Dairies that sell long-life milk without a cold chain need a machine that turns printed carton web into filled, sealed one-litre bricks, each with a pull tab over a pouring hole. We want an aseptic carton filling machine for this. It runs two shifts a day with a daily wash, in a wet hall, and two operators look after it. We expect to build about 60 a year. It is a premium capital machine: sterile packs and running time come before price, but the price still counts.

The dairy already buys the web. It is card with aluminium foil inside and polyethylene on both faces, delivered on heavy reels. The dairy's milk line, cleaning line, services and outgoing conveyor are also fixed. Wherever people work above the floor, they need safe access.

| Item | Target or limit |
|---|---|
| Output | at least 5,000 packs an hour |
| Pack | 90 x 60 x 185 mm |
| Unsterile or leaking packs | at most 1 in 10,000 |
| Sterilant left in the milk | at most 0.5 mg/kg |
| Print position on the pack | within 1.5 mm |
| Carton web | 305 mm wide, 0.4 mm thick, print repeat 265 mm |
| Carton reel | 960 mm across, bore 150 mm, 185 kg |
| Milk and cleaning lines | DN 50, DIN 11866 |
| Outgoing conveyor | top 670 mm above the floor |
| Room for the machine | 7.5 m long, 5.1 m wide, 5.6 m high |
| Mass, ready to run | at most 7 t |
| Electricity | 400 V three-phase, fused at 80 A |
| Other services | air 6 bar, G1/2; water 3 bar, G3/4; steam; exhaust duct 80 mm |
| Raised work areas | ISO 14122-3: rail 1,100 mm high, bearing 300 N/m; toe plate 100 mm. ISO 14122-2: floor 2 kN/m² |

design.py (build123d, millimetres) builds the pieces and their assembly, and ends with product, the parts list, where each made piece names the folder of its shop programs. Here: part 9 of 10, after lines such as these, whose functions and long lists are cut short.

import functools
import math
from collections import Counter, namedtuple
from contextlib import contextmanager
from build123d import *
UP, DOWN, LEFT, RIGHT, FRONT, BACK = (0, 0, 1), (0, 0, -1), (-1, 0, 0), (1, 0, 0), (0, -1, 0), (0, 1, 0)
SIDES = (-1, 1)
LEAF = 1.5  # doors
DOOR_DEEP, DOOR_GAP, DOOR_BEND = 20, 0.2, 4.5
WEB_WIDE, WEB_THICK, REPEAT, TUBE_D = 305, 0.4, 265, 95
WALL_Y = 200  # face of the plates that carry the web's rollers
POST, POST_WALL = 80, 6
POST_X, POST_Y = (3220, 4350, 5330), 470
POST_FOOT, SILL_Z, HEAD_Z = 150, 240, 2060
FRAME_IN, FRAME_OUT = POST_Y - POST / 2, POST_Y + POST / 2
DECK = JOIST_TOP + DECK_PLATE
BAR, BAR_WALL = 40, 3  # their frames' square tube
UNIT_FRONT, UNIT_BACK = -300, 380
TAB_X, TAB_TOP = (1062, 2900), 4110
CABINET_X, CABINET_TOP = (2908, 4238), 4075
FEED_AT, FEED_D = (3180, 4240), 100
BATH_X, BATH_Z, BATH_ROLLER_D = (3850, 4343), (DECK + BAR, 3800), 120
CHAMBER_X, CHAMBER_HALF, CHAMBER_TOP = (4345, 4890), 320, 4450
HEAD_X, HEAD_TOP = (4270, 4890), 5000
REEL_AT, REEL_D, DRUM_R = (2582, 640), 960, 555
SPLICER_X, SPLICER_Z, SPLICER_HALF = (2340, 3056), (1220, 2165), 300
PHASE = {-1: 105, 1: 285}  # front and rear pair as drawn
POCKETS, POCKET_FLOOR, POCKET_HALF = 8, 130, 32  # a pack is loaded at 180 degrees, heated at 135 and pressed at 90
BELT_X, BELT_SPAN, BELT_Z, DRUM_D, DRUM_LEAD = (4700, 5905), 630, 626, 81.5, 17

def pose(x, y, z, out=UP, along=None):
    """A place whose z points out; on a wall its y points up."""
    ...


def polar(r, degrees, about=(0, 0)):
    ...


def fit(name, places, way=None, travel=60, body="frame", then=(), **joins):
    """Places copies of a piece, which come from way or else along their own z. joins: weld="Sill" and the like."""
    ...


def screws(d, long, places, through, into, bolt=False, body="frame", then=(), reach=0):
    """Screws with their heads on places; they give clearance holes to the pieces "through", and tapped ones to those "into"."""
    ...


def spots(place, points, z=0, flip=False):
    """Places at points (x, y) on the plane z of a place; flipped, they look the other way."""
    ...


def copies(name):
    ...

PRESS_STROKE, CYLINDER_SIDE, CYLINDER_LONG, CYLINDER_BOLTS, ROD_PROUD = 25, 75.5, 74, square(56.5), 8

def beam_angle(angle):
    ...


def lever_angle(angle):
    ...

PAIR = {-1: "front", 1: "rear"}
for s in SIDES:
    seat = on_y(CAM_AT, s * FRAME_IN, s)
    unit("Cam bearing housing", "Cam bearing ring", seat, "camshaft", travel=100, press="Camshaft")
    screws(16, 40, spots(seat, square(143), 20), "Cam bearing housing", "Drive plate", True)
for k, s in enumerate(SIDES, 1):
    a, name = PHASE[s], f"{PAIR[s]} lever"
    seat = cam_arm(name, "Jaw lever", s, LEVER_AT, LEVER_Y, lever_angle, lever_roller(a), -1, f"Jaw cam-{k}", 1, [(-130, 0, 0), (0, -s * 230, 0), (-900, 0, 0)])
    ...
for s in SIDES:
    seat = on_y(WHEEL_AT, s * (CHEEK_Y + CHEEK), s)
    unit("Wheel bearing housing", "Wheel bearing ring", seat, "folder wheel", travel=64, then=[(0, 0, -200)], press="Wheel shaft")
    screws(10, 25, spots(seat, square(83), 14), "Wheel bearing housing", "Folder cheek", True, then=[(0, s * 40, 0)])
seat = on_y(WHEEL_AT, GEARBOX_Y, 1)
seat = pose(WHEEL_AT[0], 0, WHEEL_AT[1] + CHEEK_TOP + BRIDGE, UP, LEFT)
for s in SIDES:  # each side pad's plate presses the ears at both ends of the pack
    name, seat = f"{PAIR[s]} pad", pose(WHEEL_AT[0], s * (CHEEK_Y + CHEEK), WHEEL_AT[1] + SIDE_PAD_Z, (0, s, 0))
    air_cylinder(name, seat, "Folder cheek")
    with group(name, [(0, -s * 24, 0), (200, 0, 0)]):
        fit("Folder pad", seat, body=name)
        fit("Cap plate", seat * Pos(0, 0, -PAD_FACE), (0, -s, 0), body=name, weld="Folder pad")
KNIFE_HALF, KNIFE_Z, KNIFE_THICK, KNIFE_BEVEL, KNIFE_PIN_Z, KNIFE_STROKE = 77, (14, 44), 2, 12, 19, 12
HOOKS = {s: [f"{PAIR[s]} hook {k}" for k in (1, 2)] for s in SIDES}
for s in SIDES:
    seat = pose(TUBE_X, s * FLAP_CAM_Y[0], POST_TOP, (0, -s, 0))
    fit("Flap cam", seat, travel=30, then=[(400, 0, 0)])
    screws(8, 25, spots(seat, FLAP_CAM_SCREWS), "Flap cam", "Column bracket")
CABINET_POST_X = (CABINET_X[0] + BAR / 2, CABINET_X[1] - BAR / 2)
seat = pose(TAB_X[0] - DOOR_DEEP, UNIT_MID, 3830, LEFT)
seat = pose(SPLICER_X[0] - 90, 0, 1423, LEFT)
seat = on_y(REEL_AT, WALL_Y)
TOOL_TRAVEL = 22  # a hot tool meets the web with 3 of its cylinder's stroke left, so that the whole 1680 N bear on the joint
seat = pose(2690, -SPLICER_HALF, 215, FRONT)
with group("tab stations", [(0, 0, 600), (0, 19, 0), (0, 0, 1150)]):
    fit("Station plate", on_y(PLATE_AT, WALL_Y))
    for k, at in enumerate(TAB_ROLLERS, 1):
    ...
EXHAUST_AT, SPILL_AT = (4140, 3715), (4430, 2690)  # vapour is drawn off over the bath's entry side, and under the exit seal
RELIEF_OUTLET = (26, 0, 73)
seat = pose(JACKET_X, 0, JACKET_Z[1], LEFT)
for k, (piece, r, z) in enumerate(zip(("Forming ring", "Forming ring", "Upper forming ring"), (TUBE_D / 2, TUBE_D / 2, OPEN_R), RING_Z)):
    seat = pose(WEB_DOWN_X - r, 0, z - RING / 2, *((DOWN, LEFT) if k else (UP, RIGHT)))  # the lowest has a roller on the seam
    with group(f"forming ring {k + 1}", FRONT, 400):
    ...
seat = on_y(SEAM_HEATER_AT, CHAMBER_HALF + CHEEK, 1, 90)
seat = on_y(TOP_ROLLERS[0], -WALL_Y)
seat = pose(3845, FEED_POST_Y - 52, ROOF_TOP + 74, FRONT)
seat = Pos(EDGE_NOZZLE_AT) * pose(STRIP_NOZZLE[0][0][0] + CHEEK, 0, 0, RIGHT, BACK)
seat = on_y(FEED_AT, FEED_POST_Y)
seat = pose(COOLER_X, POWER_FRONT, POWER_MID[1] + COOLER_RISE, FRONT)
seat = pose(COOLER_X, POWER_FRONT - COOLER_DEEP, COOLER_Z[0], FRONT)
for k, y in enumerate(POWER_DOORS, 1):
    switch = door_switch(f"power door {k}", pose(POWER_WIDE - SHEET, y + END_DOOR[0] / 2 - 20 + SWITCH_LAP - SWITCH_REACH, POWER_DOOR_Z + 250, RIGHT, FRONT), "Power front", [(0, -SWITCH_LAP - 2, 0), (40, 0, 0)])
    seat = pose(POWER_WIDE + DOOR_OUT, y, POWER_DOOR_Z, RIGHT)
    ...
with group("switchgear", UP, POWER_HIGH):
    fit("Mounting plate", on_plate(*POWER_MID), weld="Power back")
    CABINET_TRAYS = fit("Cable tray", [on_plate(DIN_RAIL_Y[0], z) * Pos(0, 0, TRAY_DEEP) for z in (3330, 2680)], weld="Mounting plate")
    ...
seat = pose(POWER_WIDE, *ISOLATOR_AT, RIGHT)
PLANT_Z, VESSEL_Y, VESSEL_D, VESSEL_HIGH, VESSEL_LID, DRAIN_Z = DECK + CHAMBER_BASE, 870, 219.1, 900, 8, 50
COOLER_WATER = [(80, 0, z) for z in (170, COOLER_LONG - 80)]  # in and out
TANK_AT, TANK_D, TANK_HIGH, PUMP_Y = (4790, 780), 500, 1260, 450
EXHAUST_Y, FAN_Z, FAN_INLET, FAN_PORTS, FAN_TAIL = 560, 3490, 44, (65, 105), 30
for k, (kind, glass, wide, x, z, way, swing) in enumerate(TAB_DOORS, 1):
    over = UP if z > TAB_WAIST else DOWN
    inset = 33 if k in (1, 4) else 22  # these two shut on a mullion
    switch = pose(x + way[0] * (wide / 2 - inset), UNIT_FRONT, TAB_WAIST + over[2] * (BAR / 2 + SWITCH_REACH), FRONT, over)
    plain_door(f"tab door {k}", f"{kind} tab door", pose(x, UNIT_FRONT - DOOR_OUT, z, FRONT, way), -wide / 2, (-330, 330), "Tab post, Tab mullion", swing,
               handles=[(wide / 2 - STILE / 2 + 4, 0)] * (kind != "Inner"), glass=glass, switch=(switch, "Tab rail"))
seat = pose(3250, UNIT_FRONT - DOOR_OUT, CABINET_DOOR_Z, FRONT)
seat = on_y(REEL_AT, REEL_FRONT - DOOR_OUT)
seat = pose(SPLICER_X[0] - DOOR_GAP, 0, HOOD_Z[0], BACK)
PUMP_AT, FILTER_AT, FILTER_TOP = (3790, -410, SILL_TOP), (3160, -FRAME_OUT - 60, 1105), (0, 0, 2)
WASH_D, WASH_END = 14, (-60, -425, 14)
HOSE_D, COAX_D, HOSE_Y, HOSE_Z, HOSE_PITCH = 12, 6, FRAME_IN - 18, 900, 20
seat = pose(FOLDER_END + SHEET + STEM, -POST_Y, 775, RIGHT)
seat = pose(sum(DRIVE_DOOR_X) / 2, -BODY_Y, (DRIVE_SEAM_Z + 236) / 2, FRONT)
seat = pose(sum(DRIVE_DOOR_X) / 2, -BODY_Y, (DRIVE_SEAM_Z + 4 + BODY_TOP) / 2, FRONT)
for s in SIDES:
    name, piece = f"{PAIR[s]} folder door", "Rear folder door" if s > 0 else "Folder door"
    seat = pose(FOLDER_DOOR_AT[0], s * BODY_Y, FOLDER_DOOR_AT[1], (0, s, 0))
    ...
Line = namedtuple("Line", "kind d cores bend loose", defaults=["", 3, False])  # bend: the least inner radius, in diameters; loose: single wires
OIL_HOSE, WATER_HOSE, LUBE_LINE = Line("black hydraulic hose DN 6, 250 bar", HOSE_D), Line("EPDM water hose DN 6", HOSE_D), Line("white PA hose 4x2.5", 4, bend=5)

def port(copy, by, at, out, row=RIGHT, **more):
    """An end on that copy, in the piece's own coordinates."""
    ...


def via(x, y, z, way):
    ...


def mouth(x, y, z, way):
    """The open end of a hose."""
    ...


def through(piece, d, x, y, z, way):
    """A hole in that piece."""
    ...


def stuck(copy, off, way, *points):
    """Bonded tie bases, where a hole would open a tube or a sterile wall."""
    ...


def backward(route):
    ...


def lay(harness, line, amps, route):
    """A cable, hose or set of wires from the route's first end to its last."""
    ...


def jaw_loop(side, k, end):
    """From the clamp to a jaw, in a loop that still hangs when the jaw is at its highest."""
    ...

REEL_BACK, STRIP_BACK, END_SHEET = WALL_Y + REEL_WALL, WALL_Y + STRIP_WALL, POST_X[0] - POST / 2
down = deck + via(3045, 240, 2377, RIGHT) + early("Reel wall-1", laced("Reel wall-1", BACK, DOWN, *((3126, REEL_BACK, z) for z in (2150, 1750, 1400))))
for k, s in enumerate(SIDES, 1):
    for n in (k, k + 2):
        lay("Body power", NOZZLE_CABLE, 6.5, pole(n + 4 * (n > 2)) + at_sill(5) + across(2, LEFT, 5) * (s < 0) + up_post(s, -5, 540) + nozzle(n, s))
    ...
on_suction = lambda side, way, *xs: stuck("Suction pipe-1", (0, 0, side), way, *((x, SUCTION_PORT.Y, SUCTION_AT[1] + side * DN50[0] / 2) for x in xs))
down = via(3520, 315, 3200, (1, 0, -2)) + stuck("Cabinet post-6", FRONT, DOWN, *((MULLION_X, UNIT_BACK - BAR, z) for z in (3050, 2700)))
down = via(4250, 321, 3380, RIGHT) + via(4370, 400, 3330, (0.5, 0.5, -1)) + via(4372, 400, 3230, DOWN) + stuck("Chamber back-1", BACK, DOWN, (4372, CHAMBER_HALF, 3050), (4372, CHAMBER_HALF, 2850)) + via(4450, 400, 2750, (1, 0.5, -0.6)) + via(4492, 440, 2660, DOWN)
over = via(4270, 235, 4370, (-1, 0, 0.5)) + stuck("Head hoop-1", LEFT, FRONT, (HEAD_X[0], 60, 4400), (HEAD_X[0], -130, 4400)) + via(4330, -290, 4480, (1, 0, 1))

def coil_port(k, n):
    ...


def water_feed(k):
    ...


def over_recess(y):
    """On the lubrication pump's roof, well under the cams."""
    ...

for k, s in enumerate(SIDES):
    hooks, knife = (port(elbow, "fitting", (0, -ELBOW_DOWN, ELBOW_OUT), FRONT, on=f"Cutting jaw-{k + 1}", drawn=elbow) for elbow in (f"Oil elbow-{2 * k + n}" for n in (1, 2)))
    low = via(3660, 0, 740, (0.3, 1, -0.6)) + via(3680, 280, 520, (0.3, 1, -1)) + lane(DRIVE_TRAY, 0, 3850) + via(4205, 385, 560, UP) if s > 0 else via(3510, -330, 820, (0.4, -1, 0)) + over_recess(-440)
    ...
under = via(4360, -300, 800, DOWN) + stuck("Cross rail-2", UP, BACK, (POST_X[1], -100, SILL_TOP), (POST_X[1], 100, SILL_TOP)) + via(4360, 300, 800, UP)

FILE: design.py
lay("Water", WATER_HOSE, 0, coil_port(1, 1) + backward(jaw_loop(-1, 2, coil_port(1, 1))[:-1]) + under + jaw_loop(1, 1, coil_port(2, 1)))
lay("Water", WATER_HOSE, 0, coil_port(2, 0) + backward(jaw_loop(1, 0, coil_port(2, 0))[:-1]) + via(4400, 300, 800, DOWN) + stuck("Cross rail-2", RIGHT, DOWN, (POST_X[1] + POST / 2, 330, SILL_Z)) + mouth(4690, 300, 155, LEFT))
under_door = over_recess(-475) + via(4200, -HOSE_Y, 680, (1, 0, -1)) + via(4420, -400, 260, DOWN) + via(4430, -500, 150, FRONT) + via(4530, -560, 330, UP)
lay("Water", Line("blue EPDM wash-down hose DN 8", WASH_D), 0, water_feed(1) + under_door + port("Wash hose-1", "fitting", WASH_END, LEFT))
# The filter's third hose rises to the air cooler. That water goes on to feed the compressor's ring, and leaves by the separator's trap.
along = on_suction(1, LEFT, 4000, 3600, 3250)
down = via(3165, 600, 2930, (-0.3, -0.5, -1)) + through("Middle deck plate", 20, 3152, 500, DECK - 2, DOWN) + via(3125, 440, 2200, (0, -1, -1)) + through("Drive end sheet", 20, END_SHEET, 350, 2130, RIGHT)
down += stuck("Cross rail-7", UP, FRONT, *((POST_X[0] + 20, y, HEAD_Z + POST / 2) for y in (200, -200))) + through("Drive end sheet", 20, END_SHEET, -370, 2130, LEFT)
down += via(3128, -440, 2060, (0, -1, -2)) + stuck("Base post-1", LEFT, DOWN, *((END_SHEET, -490, z) for z in (1850, 1400)))
lay("Water", WATER_HOSE, 0, port("Air cooler-1", "fitting", COOLER_WATER[0], RIGHT) + via(4170, 820, 3330, DOWN) + along + down + port("Water filter-1", "fitting", FILTER_TOP, UP))
down = via(4200, 780, 3500, DOWN) + along + via(3190, 715, 3010, (-1, 1, -0.3)) + via(3150, 735, 2930, DOWN)
lay("Water", WATER_HOSE, 0, port("Air cooler-1", "fitting", COOLER_WATER[1], RIGHT) + down + port("Compressor-1", "fitting", (240, 0, 80), RIGHT))
down = through("Middle deck plate", 30, 3135, VESSEL_Y, DECK - 2, DOWN) + via(3135, VESSEL_Y, 2250, DOWN) + stuck("Base post-2", LEFT, DOWN, *((END_SHEET, 485, z) for z in (1700, 1250, 800, 420)))
VENT_HOSE = Line("white PTFE hose DN 16", 19)
vent = lambda k: port(f"Relief valve-{k}", "fitting", RELIEF_OUTLET, RIGHT)
fan = lambda k: via(EXHAUST_AT[0] + 30, EXHAUST_Y + 10 + 25 * k, 3790 + 40 * k, LEFT) + port("Exhaust fan-1", "fitting", (0, FAN_TAIL, FAN_PORTS[k]), BACK)
over = stuck("Head hoop-1", UP, BACK, (4440, 110, HEAD_TOP)) + via(4440, 275, 4940, DOWN) + stuck("Head back-1", BACK, DOWN, (4420, WALL_Y, 4780)) + via(4400, CHAMBER_HALF + 14, 4480, DOWN)
lay("Exhaust", VENT_HOSE, 0, vent(2) + over + stuck("Chamber back-1", BACK, DOWN, (4400, CHAMBER_HALF, 4400), (4400, CHAMBER_HALF, 4150)) + fan(0))
lay("Exhaust", VENT_HOSE, 0, vent(3) + stuck("Tank lid-1", UP, (*polar(1, 220), 0), (4580, TANK_AT[1], PLANT_Z + TANK_HIGH + 6)) + fan(1))
lay("Drain", Line("EPDM drain hose DN 13", 19), 0, port("Drain trap-1", "fitting", (0, 22, 105), UP) + down + mouth(3140, 700, 60, FRONT))  # on to the dairy's floor drain


# ---------------------------------------------------------------- back covers

fit("Splicer back", pose(SPLICER_X[0], SPLICER_HALF - DOOR_DEEP, SPLICER_Z[0], FRONT), BACK, weld="Splicer hoop, Drive end sheet")
for s in SIDES:
    seat = pose(sum(TAB_X) / 2 + s * 456, UNIT_BACK + LEAF, (TAB_TOP + DECK) / 2, BACK)
    fit("Tab back cover", seat)
    screws(6, 12, spots(seat, [(a * 380, b * (TAB_TOP - DECK - BAR) / 2) for a in SIDES for b in SIDES]), "Tab back cover", "Tab rail", True)
seat = pose(sum(CABINET_X) / 2, UNIT_BACK + LEAF, (CABINET_TOP + DECK) / 2, BACK)
fit("Cabinet back cover", seat, [(0, 12, 0), (-130, 0, 0), (0, 48, 0)])
screws(6, 12, spots(seat, [(s * (CABINET_POST_X[1] - CABINET_POST_X[0]) / 2, z) for s in SIDES for z in (-520, 520)]), "Cabinet back cover", "Cabinet post", True)
seat = pose((POST_X[0] + POST_X[1]) / 2 - 15, FRAME_OUT + LEAF, 1140, BACK)
fit("Drive back cover", seat)
screws(6, 12, spots(seat, [(s * (POST_X[1] - POST_X[0]) / 2, z) for s in SIDES for z in (-580, 580)]), "Drive back cover", "Base post", True)


def stroke(angle, start, end, ramp):
    """How much of its stroke a cylinder has made that sets off at start and is back at end."""
    return min(max(min(angle - start, end - angle) / ramp, 0), 1)


def at_work(turn):
    """The timing diagram: where each axis stands when the camshaft has turned so far. Half a turn makes a pack."""
    wheels = {"reel": REEL_D, "feed roller": FEED_D, "top roller": BATH_ROLLER_D, "infeed": DRUM_D, "outfeed": DRUM_D}
    presses = {"punch": PRESS_STROKE, "patch head": TOOL_TRAVEL, "tab head": TOOL_TRAVEL}
    steps = lambda moving: turn // 180 + min(turn % 180 / moving, 1)
    axes = {"camshaft": turn, "folder wheel": 360 / POCKETS * steps(75), "index roller": 180 * steps(90)}
    axes |= {f"{name} pad": PRESS_STROKE * stroke(turn % 180, 80, 180, 25) for name in ("top", *PAIR.values())}
    axes |= {name: 2 * turn * REPEAT / (math.pi * d) for name, d in wheels.items()}
    axes |= {name: travel * stroke(turn % 180, 90, 180, 20) for name, travel in presses.items()}
    for s, pair in PAIR.items():
        angle = (PHASE[s] + turn) % 360
        axes |= {f"{pair} {arm}": law(angle) - law(PHASE[s]) for arm, law in (("beam", beam_angle), ("lever", lever_angle))}
        axes |= {f"{pair} corrector": 0, f"{pair} knife": KNIFE_STROKE * stroke(angle, 145, 185, 20), **dict.fromkeys(HOOKS[s], 90 * stroke(angle, 25, 195, 10))}
    return {name: round(value, 3) for name, value in axes.items()}


if __name__ == "__main__":
    assembly = Compound(children=[
        *copies("Hinge pin"),  # Hinge pin
        *copies("Hinge socket"),  # Hinge socket
        *copies("Handle"),  # Handle
        *copies("Stop button"),  # Stop button
        *copies("Stop disc"),  # Stop disc
        *copies("Push button"),  # Push button
        *copies("Ball knob"),  # Ball knob
        *copies("Button nut"),  # Button nut
        *copies("Weld lug"),  # Weld lug
        *copies("Roller bearing inner"),  # Roller bearing inner
        *copies("Roller bearing outer"),  # Roller bearing outer
        *copies("Clamp post"),  # Clamp post
        *copies("Clamp wing"),  # Clamp wing
        *copies("Press cylinder"),  # Press cylinder
        *copies("Press cylinder rod"),  # Press cylinder rod
        *copies("Photocell"),
        *copies("Door switch"),  # Door switch
        *copies("Door magnet"),  # Door magnet
        *copies("Cable tray"),  # Cable tray
        *copies("Base post"),  # Base post
        *copies("Drive sill"),  # Drive sill
        *copies("Jaw sill"),  # Jaw sill
        *copies("Cross rail"),  # Cross rail
        *copies("Folder sill"),  # Folder sill
        *copies("Head rail"),  # Head rail
        *copies("Deck stub"),  # Deck stub
        *copies("Unit tie"),  # Unit tie
        *copies("Cap plate"),  # Cap plate
        *copies("Foot plate"),  # Foot plate
        *copies("Machine foot"),  # Machine foot
        *copies("Drive plate"),  # Drive plate
        *copies("Beam boss"),  # Beam boss
        *copies("Lever boss"),  # Lever boss
        *copies("Spring seat"),  # Spring seat
        *copies("Motor bed"),  # Motor bed
        *copies("Column bracket"),  # Column bracket
        *copies("Drive end sheet"),  # Drive end sheet
        *copies("Camshaft"),  # Camshaft
        *copies("Cam key"),  # Cam key
        *copies("Cam spacer"),  # Cam spacer
        *copies("Lift cam"),  # Lift cam
        *copies("Jaw cam"),  # Jaw cam
        *copies("Cam pulley"),  # Cam pulley
        *copies("Motor pulley"),  # Motor pulley
        *copies("Main belt"),  # Main belt
        *copies("Main motor"),  # Main motor
        *copies("Main motor shaft"),  # Main motor shaft
        *copies("Cam bearing housing"),  # Cam bearing housing
        *copies("Cam bearing ring"),  # Cam bearing ring
        *copies("Follower stud"),  # Follower stud
        *copies("Follower roller"),  # Follower roller
        *copies("Lifting beam"),  # Lifting beam
        *copies("Jaw lever"),  # Jaw lever
        *copies("Lever spring"),  # Lever spring
        *copies("Rear lever spring"),  # Rear lever spring
        *copies("Arm bearing"),  # Arm bearing
        *copies("Arm pivot"),  # Arm pivot
        *copies("Beam eccentric"),  # Beam eccentric
        *copies("Stepper"),  # Stepper
        *copies("Stepper shaft"),  # Stepper shaft
        *copies("Yoke link"),  # Yoke link
        *copies("Jaw rod"),  # Jaw rod
        *copies("Eye bush"),  # Eye bush
        *copies("Link pin"),  # Link pin
        *copies("Bolt M16x40"),  # Bolt M16x40
        *copies("Screw M6x90"),  # Screw M6x90
        *copies("Screw M6x30"),  # Screw M6x30
        *copies("Hydraulic pack"),  # Hydraulic pack
        *copies("Bolt M10x25"),  # Bolt M10x25
        *copies("Cam oiler"),  # Cam oiler
        *copies("Grommet"),  # Grommet
        *copies("Folder cheek"),  # Folder cheek
        *copies("Folder bridge"),  # Folder bridge
        *copies("Gearbox stool"),  # Gearbox stool
        *copies("Wheel star"),  # Wheel star
        *copies("Wheel hub"),  # Wheel hub
        *copies("Wheel shaft"),  # Wheel shaft
        *copies("Wheel key"),  # Wheel key
        *copies("Fin guide"),  # Fin guide
        *copies("Ear plough"),  # Ear plough
        *copies("Stripper"),  # Stripper
        *copies("Drop chute"),  # Drop chute
        *copies("Ear heater"),  # Ear heater
        *copies("Wheel bearing housing"),  # Wheel bearing housing
        *copies("Wheel bearing ring"),  # Wheel bearing ring
        *copies("Wheel coupling"),  # Wheel coupling
        *copies("Wheel motor"),  # Wheel motor
        *copies("Wheel motor shaft"),  # Wheel motor shaft
        *copies("Folder pad"),  # Folder pad
        *copies("Belt side"),  # Belt side
        *copies("Drum motor shaft"),  # Drum motor shaft
        *copies("Drum motor shell"),  # Drum motor shell
        *copies("Belt roller shaft"),  # Belt roller shaft
        *copies("Belt roller shell"),  # Belt roller shell
        *copies("Pack belt"),  # Pack belt
        *copies("Screw M6x16"),  # Screw M6x16
        *copies("Bolt M8x16"),  # Bolt M8x16
        *copies("Jaw column"),  # Jaw column
        *copies("Yoke"),  # Yoke
        *copies("Guide arm"),  # Guide arm
        *copies("Nozzle arm"),  # Nozzle arm
        *copies("Yoke bush"),  # Yoke bush
        *copies("Wiper"),  # Wiper
        *copies("Jaw pivot"),  # Jaw pivot
        *copies("Roller pin"),  # Roller pin
        *copies("Jaw bush"),  # Jaw bush
        *copies("Sealing jaw"),  # Sealing jaw
        *copies("Cutting jaw"),  # Cutting jaw
        *copies("Jaw sector"),  # Jaw sector
        *copies("Inductor"),  # Inductor
        *copies("Inductor coil"),  # Inductor coil
        *copies("Coil terminal"),  # Coil terminal
        *copies("Jaw transformer"),  # Jaw transformer
        *copies("Pressure bar"),  # Pressure bar
        *copies("Pressure rubber"),  # Pressure rubber
        *copies("Knife"),  # Knife
        *copies("Knife pin"),  # Knife pin
        *copies("Knife cylinder"),  # Knife cylinder
        *copies("Knife piston"),  # Knife piston
        *copies("Hook cylinder"),  # Hook cylinder
        *copies("Hook rod"),  # Hook rod
        *copies("Jaw hook"),  # Jaw hook
        *copies("Flap support"),  # Flap support
        *copies("Volume flap"),  # Volume flap
        *copies("Flap pin"),  # Flap pin
        *copies("Flap spring"),  # Flap spring
        *copies("Flap roller stud"),  # Flap roller stud
        *copies("Flap roller"),  # Flap roller
        *copies("Flap cam"),  # Flap cam
        *copies("Oil elbow"),  # Oil elbow
        *copies("Screw M8x25"),  # Screw M8x25
        *copies("Bolt M8x60"),  # Bolt M8x60
        *copies("Bolt M6x12"),  # Bolt M6x12
        *copies("Screw M12x40"),  # Screw M12x40
        *copies("Deck cross beam"),  # Deck cross beam
        *copies("Deck beam"),  # Deck beam
        *copies("Deck joist"),  # Deck joist
        *copies("Leg"),  # Leg
        *copies("Leg foot"),  # Leg foot
        *copies("Knee brace"),  # Knee brace
        *copies("Left toe plate"),  # Left toe plate
        *copies("Right toe plate"),  # Right toe plate
        *copies("Short toe plate"),  # Short toe plate
        *copies("Skirt"),  # Skirt

        *copies("Left deck plate"),  # Left deck plate
        *copies("Middle deck plate"),  # Middle deck plate
        *copies("Right deck plate"),  # Right deck plate
        *copies("Post plate"),  # Post plate
        *copies("Beam post"),  # Beam post
        *copies("Toe post"),  # Toe post
        *copies("Upper post"),  # Upper post
        *copies("Left knee rail"),  # Left knee rail
        *copies("Left top rail"),  # Left top rail
        *copies("Right knee rail"),  # Right knee rail
        *copies("Right top rail"),  # Right top rail
        *copies("Rear rail"),  # Rear rail
        *copies("Pipe hanger"),  # Pipe hanger
        *copies("Stringer"),  # Stringer
        *copies("Stair head plate"),  # Stair head plate
        *copies("Stair sole"),  # Stair sole
        *copies("Tread"),  # Tread
        *copies("Baluster bracket"),  # Baluster bracket
        *copies("Baluster"),  # Baluster
        *copies("Handrail"),  # Handrail
        *copies("Stair knee rail"),  # Stair knee rail
        *copies("Nut M8"),  # Nut M8
        *copies("Tab rail"),  # Tab rail
        *copies("Tab post"),  # Tab post
        *copies("Tab mullion"),  # Tab mullion
        *copies("Tab roof"),  # Tab roof
        *copies("Tab end frame"),  # Tab end frame
        *copies("Tab end pane"),  # Tab end pane
        *copies("Tab end sheet"),  # Tab end sheet
        *copies("Tab end door"),  # Tab end door
        *copies("Air panel"),  # Air panel
        *copies("Chute plate"),  # Chute plate
        *copies("Chute bar"),  # Chute bar
        *copies("Crossing hood"),  # Crossing hood
        *copies("Roof rail"),  # Roof rail
        *copies("Reel wall"),  # Reel wall
        *copies("Reel front plate"),  # Reel front plate
        *copies("Reel floor"),  # Reel floor
        *copies("Splicer hoop"),  # Splicer hoop
        *copies("Left splicer panel"),  # Left splicer panel
        *copies("Right splicer panel"),  # Right splicer panel
        *copies("Splicer band"),  # Splicer band
        *copies("Splicer back"),  # Splicer back
        *copies("Reel column"),  # Reel column
        *copies("Reel control box"),  # Reel control box
        *copies("Splicer box"),  # Splicer box
        *copies("Latch block"),  # Latch block
        *copies("Reel axle"),  # Reel axle
        *copies("Reel cradle"),  # Reel cradle
        *copies("Reel mandrel"),  # Reel mandrel
        *copies("Reel"),  # Reel
        *copies("Dancer arm"),  # Dancer arm
        *copies("Roller axle"),  # Roller axle
        *copies("Guide roller"),  # Guide roller
        *copies("Date printer"),  # Date printer
        *copies("Press frame"),  # Press frame
        *copies("Punch"),  # Punch
        *copies("Punch bush"),  # Punch bush
        *copies("Die"),  # Die
        *copies("Tool stem"),  # Tool stem
        *copies("Sealing head"),  # Sealing head
        *copies("Strip knife"),  # Strip knife
        *copies("Shear plate"),  # Shear plate
        *copies("Strip feeder"),  # Strip feeder
        *copies("Strip gripper"),  # Strip gripper
        *copies("Anvil pad"),  # Anvil pad
        *copies("Splicing bar"),  # Splicing bar
        *copies("Anvil"),  # Anvil
        *copies("Head heater"),  # Head heater
        *copies("Bar heater"),  # Bar heater
        *copies("Brake pad"),  # Brake pad
        *copies("Station plate"),  # Station plate
        *copies("Index cheek"),  # Index cheek
        *copies("Index roller"),  # Index roller
        *copies("Feed roller"),  # Feed roller
        *copies("Roller sleeve"),  # Roller sleeve
        *copies("Index gear"),  # Index gear
        *copies("Tab eccentric"),  # Tab eccentric
        *copies("Guide block"),  # Guide block
        *copies("Tab spring"),  # Tab spring
        *copies("Strip spindle"),  # Strip spindle
        *copies("Strip reel"),  # Strip reel
        *copies("Station upright"),  # Station upright
        *copies("Waste cyclone"),  # Waste cyclone
        *copies("Ejector"),  # Ejector
        *copies("Axle cap"),  # Axle cap
        *copies("Wet axle"),  # Wet axle
        *copies("Cabinet rail"),  # Cabinet rail
        *copies("Cabinet post"),  # Cabinet post
        *copies("Bath side"),  # Bath side
        *copies("Bath back"),  # Bath back
        *copies("Seal washer"),  # Seal washer
        *copies("Water jacket"),  # Water jacket
        *copies("Side jacket"),  # Side jacket
        *copies("Immersion heater"),  # Immersion heater
        *copies("Transmitter"),  # Transmitter
        *copies("Squeeze roller"),  # Squeeze roller
        *copies("Squeeze sleeve"),  # Squeeze sleeve
        *copies("Bath trough"),  # Bath trough
        *copies("Bath end"),  # Bath end
        *copies("Bath lid"),  # Bath lid
        *copies("Chamber front"),  # Chamber front
        *copies("Chamber back"),  # Chamber back
        *copies("Chamber base"),  # Chamber base
        *copies("Chamber floor"),  # Chamber floor
        *copies("Chamber roof"),  # Chamber roof
        *copies("Chamber cover"),  # Chamber cover
        *copies("Head front"),  # Head front
        *copies("Head back"),  # Head back
        *copies("Head hoop"),  # Head hoop
        *copies("Air knife"),  # Air knife
        *copies("Forming roller"),  # Forming roller
        *copies("Seam nozzle"),  # Seam nozzle
        *copies("Nozzle cap"),  # Nozzle cap
        *copies("Pressure roller"),  # Pressure roller
        *copies("Pressure fork"),  # Pressure fork
        *copies("Pressure leaf"),  # Pressure leaf
        *copies("Float"),  # Float
        *copies("Float stop"),  # Float stop
        *copies("Level probe"),  # Level probe
        *copies("Upper forming ring"),  # Upper forming ring
        *copies("Forming ring"),  # Forming ring
        *copies("Exit seal"),  # Exit seal
        *copies("Fill pipe"),  # Fill pipe
        *copies("Lower fill pipe"),  # Lower fill pipe
        *copies("Pipe union"),  # Pipe union
        *copies("Product valve"),  # Product valve
        *copies("Air pipe"),  # Air pipe
        *copies("Spray pipe"),  # Spray pipe
        *copies("Grab bar"),  # Grab bar
        *copies("Port cap"),  # Port cap
        *copies("Sight port"),  # Sight port
        *copies("Spray pot"),  # Spray pot
        *copies("Relief valve"),  # Relief valve
        *copies("Cable gland"),  # Cable gland
        *copies("Wet roller"),  # Wet roller
        *copies("Wet hub"),  # Wet hub
        *copies("Wet bush"),  # Wet bush
        *copies("Stub axle"),  # Stub axle
        *copies("Top roller hub"),  # Top roller hub
        *copies("Feed motor"),  # Feed motor
        *copies("Top motor"),  # Top motor
        *copies("Roller motor shaft"),  # Roller motor shaft
        *copies("Strip wall"),  # Strip wall
        *copies("Valve panel"),  # Valve panel
        *copies("Cabinet roof"),  # Cabinet roof
        *copies("Cabinet end"),  # Cabinet end
        *copies("Feed post"),  # Feed post
        *copies("Turn post"),  # Turn post
        *copies("Canopy"),  # Canopy
        *copies("Web guard"),  # Web guard
        *copies("Stop box"),  # Stop box
        *copies("Canopy pipe"),  # Canopy pipe
        *copies("Strip nozzle"),  # Strip nozzle
        *copies("Valve island"),  # Valve island
        *copies("Regulator bank"),  # Regulator bank
        *copies("Io module"),  # Io module
        *copies("Air unit"),  # Air unit
        *copies("Web"),  # Web
        *copies("Power floor"),  # Power floor
        *copies("Power back"),  # Power back
        *copies("Power front"),  # Power front
        *copies("Power roof"),  # Power roof
        *copies("Power door seal"),  # Power door seal
        *copies("Mounting plate"),  # Mounting plate
        *copies("Cooler"),  # Cooler
        *copies("Cooler hood"),  # Cooler hood
        *copies("Ladder bar"),  # Ladder bar
        *copies("Ladder stile"),  # Ladder stile
        *copies("Ladder rung"),  # Ladder rung
        *copies("Ladder pad"),  # Ladder pad
        *copies("Transformer"),  # Transformer
        *copies("Din rail"),  # Din rail
        *copies("Breaker row"),  # Breaker row
        *copies("Contactor"),  # Contactor
        *copies("Axis drive"),  # Axis drive
        *copies("Power supply"),  # Power supply
        *copies("Controller"),  # Controller
        *copies("Heater relay"),  # Heater relay
        *copies("Terminal strip"),  # Terminal strip
        *copies("Isolator"),  # Isolator
        *copies("Generator sink"),  # Generator sink
        *copies("Generator board"),  # Generator board
        *copies("Compressor"),  # Compressor
        *copies("Vessel shell"),  # Vessel shell
        *copies("Vessel lid"),  # Vessel lid
        *copies("Air heater"),  # Air heater
        *copies("Intake filter"),  # Intake filter
        *copies("Drain trap"),  # Drain trap
        *copies("Bath valve"),  # Bath valve
        *copies("Air cooler"),  # Air cooler
        *copies("Tank shell"),  # Tank shell
        *copies("Tank lid"),  # Tank lid
        *copies("Peroxide pump"),  # Peroxide pump
        *copies("Product pipe"),  # Product pipe
        *copies("Suction pipe"),  # Suction pipe
        *copies("Link pipe"),  # Link pipe
        *copies("Hot air pipe"),  # Hot air pipe
        *copies("Lagging"),  # Lagging
        *copies("Peroxide pipe"),  # Peroxide pipe
        *copies("Exhaust pipe"),  # Exhaust pipe
        *copies("Exhaust fan"),  # Exhaust fan
        *copies("Outer tab door"),  # Outer tab door
        *copies("Inner tab door"),  # Inner tab door
        *copies("Wide tab door"),  # Wide tab door
        *copies("Narrow tab door"),  # Narrow tab door
        *copies("Jaw pane"),  # Jaw pane
        *copies("Wide tab pane"),  # Wide tab pane
        *copies("Narrow tab pane"),  # Narrow tab pane
        *copies("Tab back cover"),  # Tab back cover
        *copies("Strip door"),  # Strip door
        *copies("Valve door"),  # Valve door
        *copies("Valve pane"),  # Valve pane
        *copies("Cabinet back cover"),  # Cabinet back cover
        *copies("Head door"),  # Head door
        *copies("Head pane"),  # Head pane
        *copies("Door seal"),  # Door seal
        *copies("Reel door"),  # Reel door
        *copies("Reel door rim"),  # Reel door rim
        *copies("Reel door ring"),  # Reel door ring
        *copies("Rear reel rim"),  # Rear reel rim
        *copies("Reel pane"),  # Reel pane
        *copies("Reel gasket"),  # Reel gasket
        *copies("Latch tongue"),  # Latch tongue
        *copies("Knob boss"),  # Knob boss
        *copies("Knob stem"),  # Knob stem
        *copies("Hood"),  # Hood
        *copies("Hood side"),  # Hood side
        *copies("Hood pane"),  # Hood pane
        *copies("Hood gasket"),  # Hood gasket
        *copies("Upper drive door"),  # Upper drive door
        *copies("Lower drive door"),  # Lower drive door
        *copies("Drive back cover"),  # Drive back cover
        *copies("Door grip"),  # Door grip
        *copies("Jaw door"),  # Jaw door
        *copies("Jaw gasket"),  # Jaw gasket
        *copies("Folder door"),  # Folder door
        *copies("Rear folder door"),  # Rear folder door
        *copies("Folder pane"),  # Folder pane
        *copies("Folder gasket"),  # Folder gasket
        *copies("Folder panel"),  # Folder panel
        *copies("Folder hood"),  # Folder hood
        *copies("Tunnel half"),  # Tunnel half
        *copies("Pump recess"),  # Pump recess
        *copies("Drip tray"),  # Drip tray
        *copies("Neck sheet"),  # Neck sheet
        *copies("Body roof"),  # Body roof
        *copies("Panel box"),  # Panel box
        *copies("Mimic display"),  # Mimic display
        *copies("Touch screen"),  # Touch screen
        *copies("Keypad"),  # Keypad
        *copies("Hose clamp"),  # Hose clamp
        *copies("Wash hose"),  # Wash hose
        *copies("Lubrication pump"),  # Lubrication pump
        *copies("Water filter"),  # Water filter
        *copies("Hose block"),  # Hose block
    ])
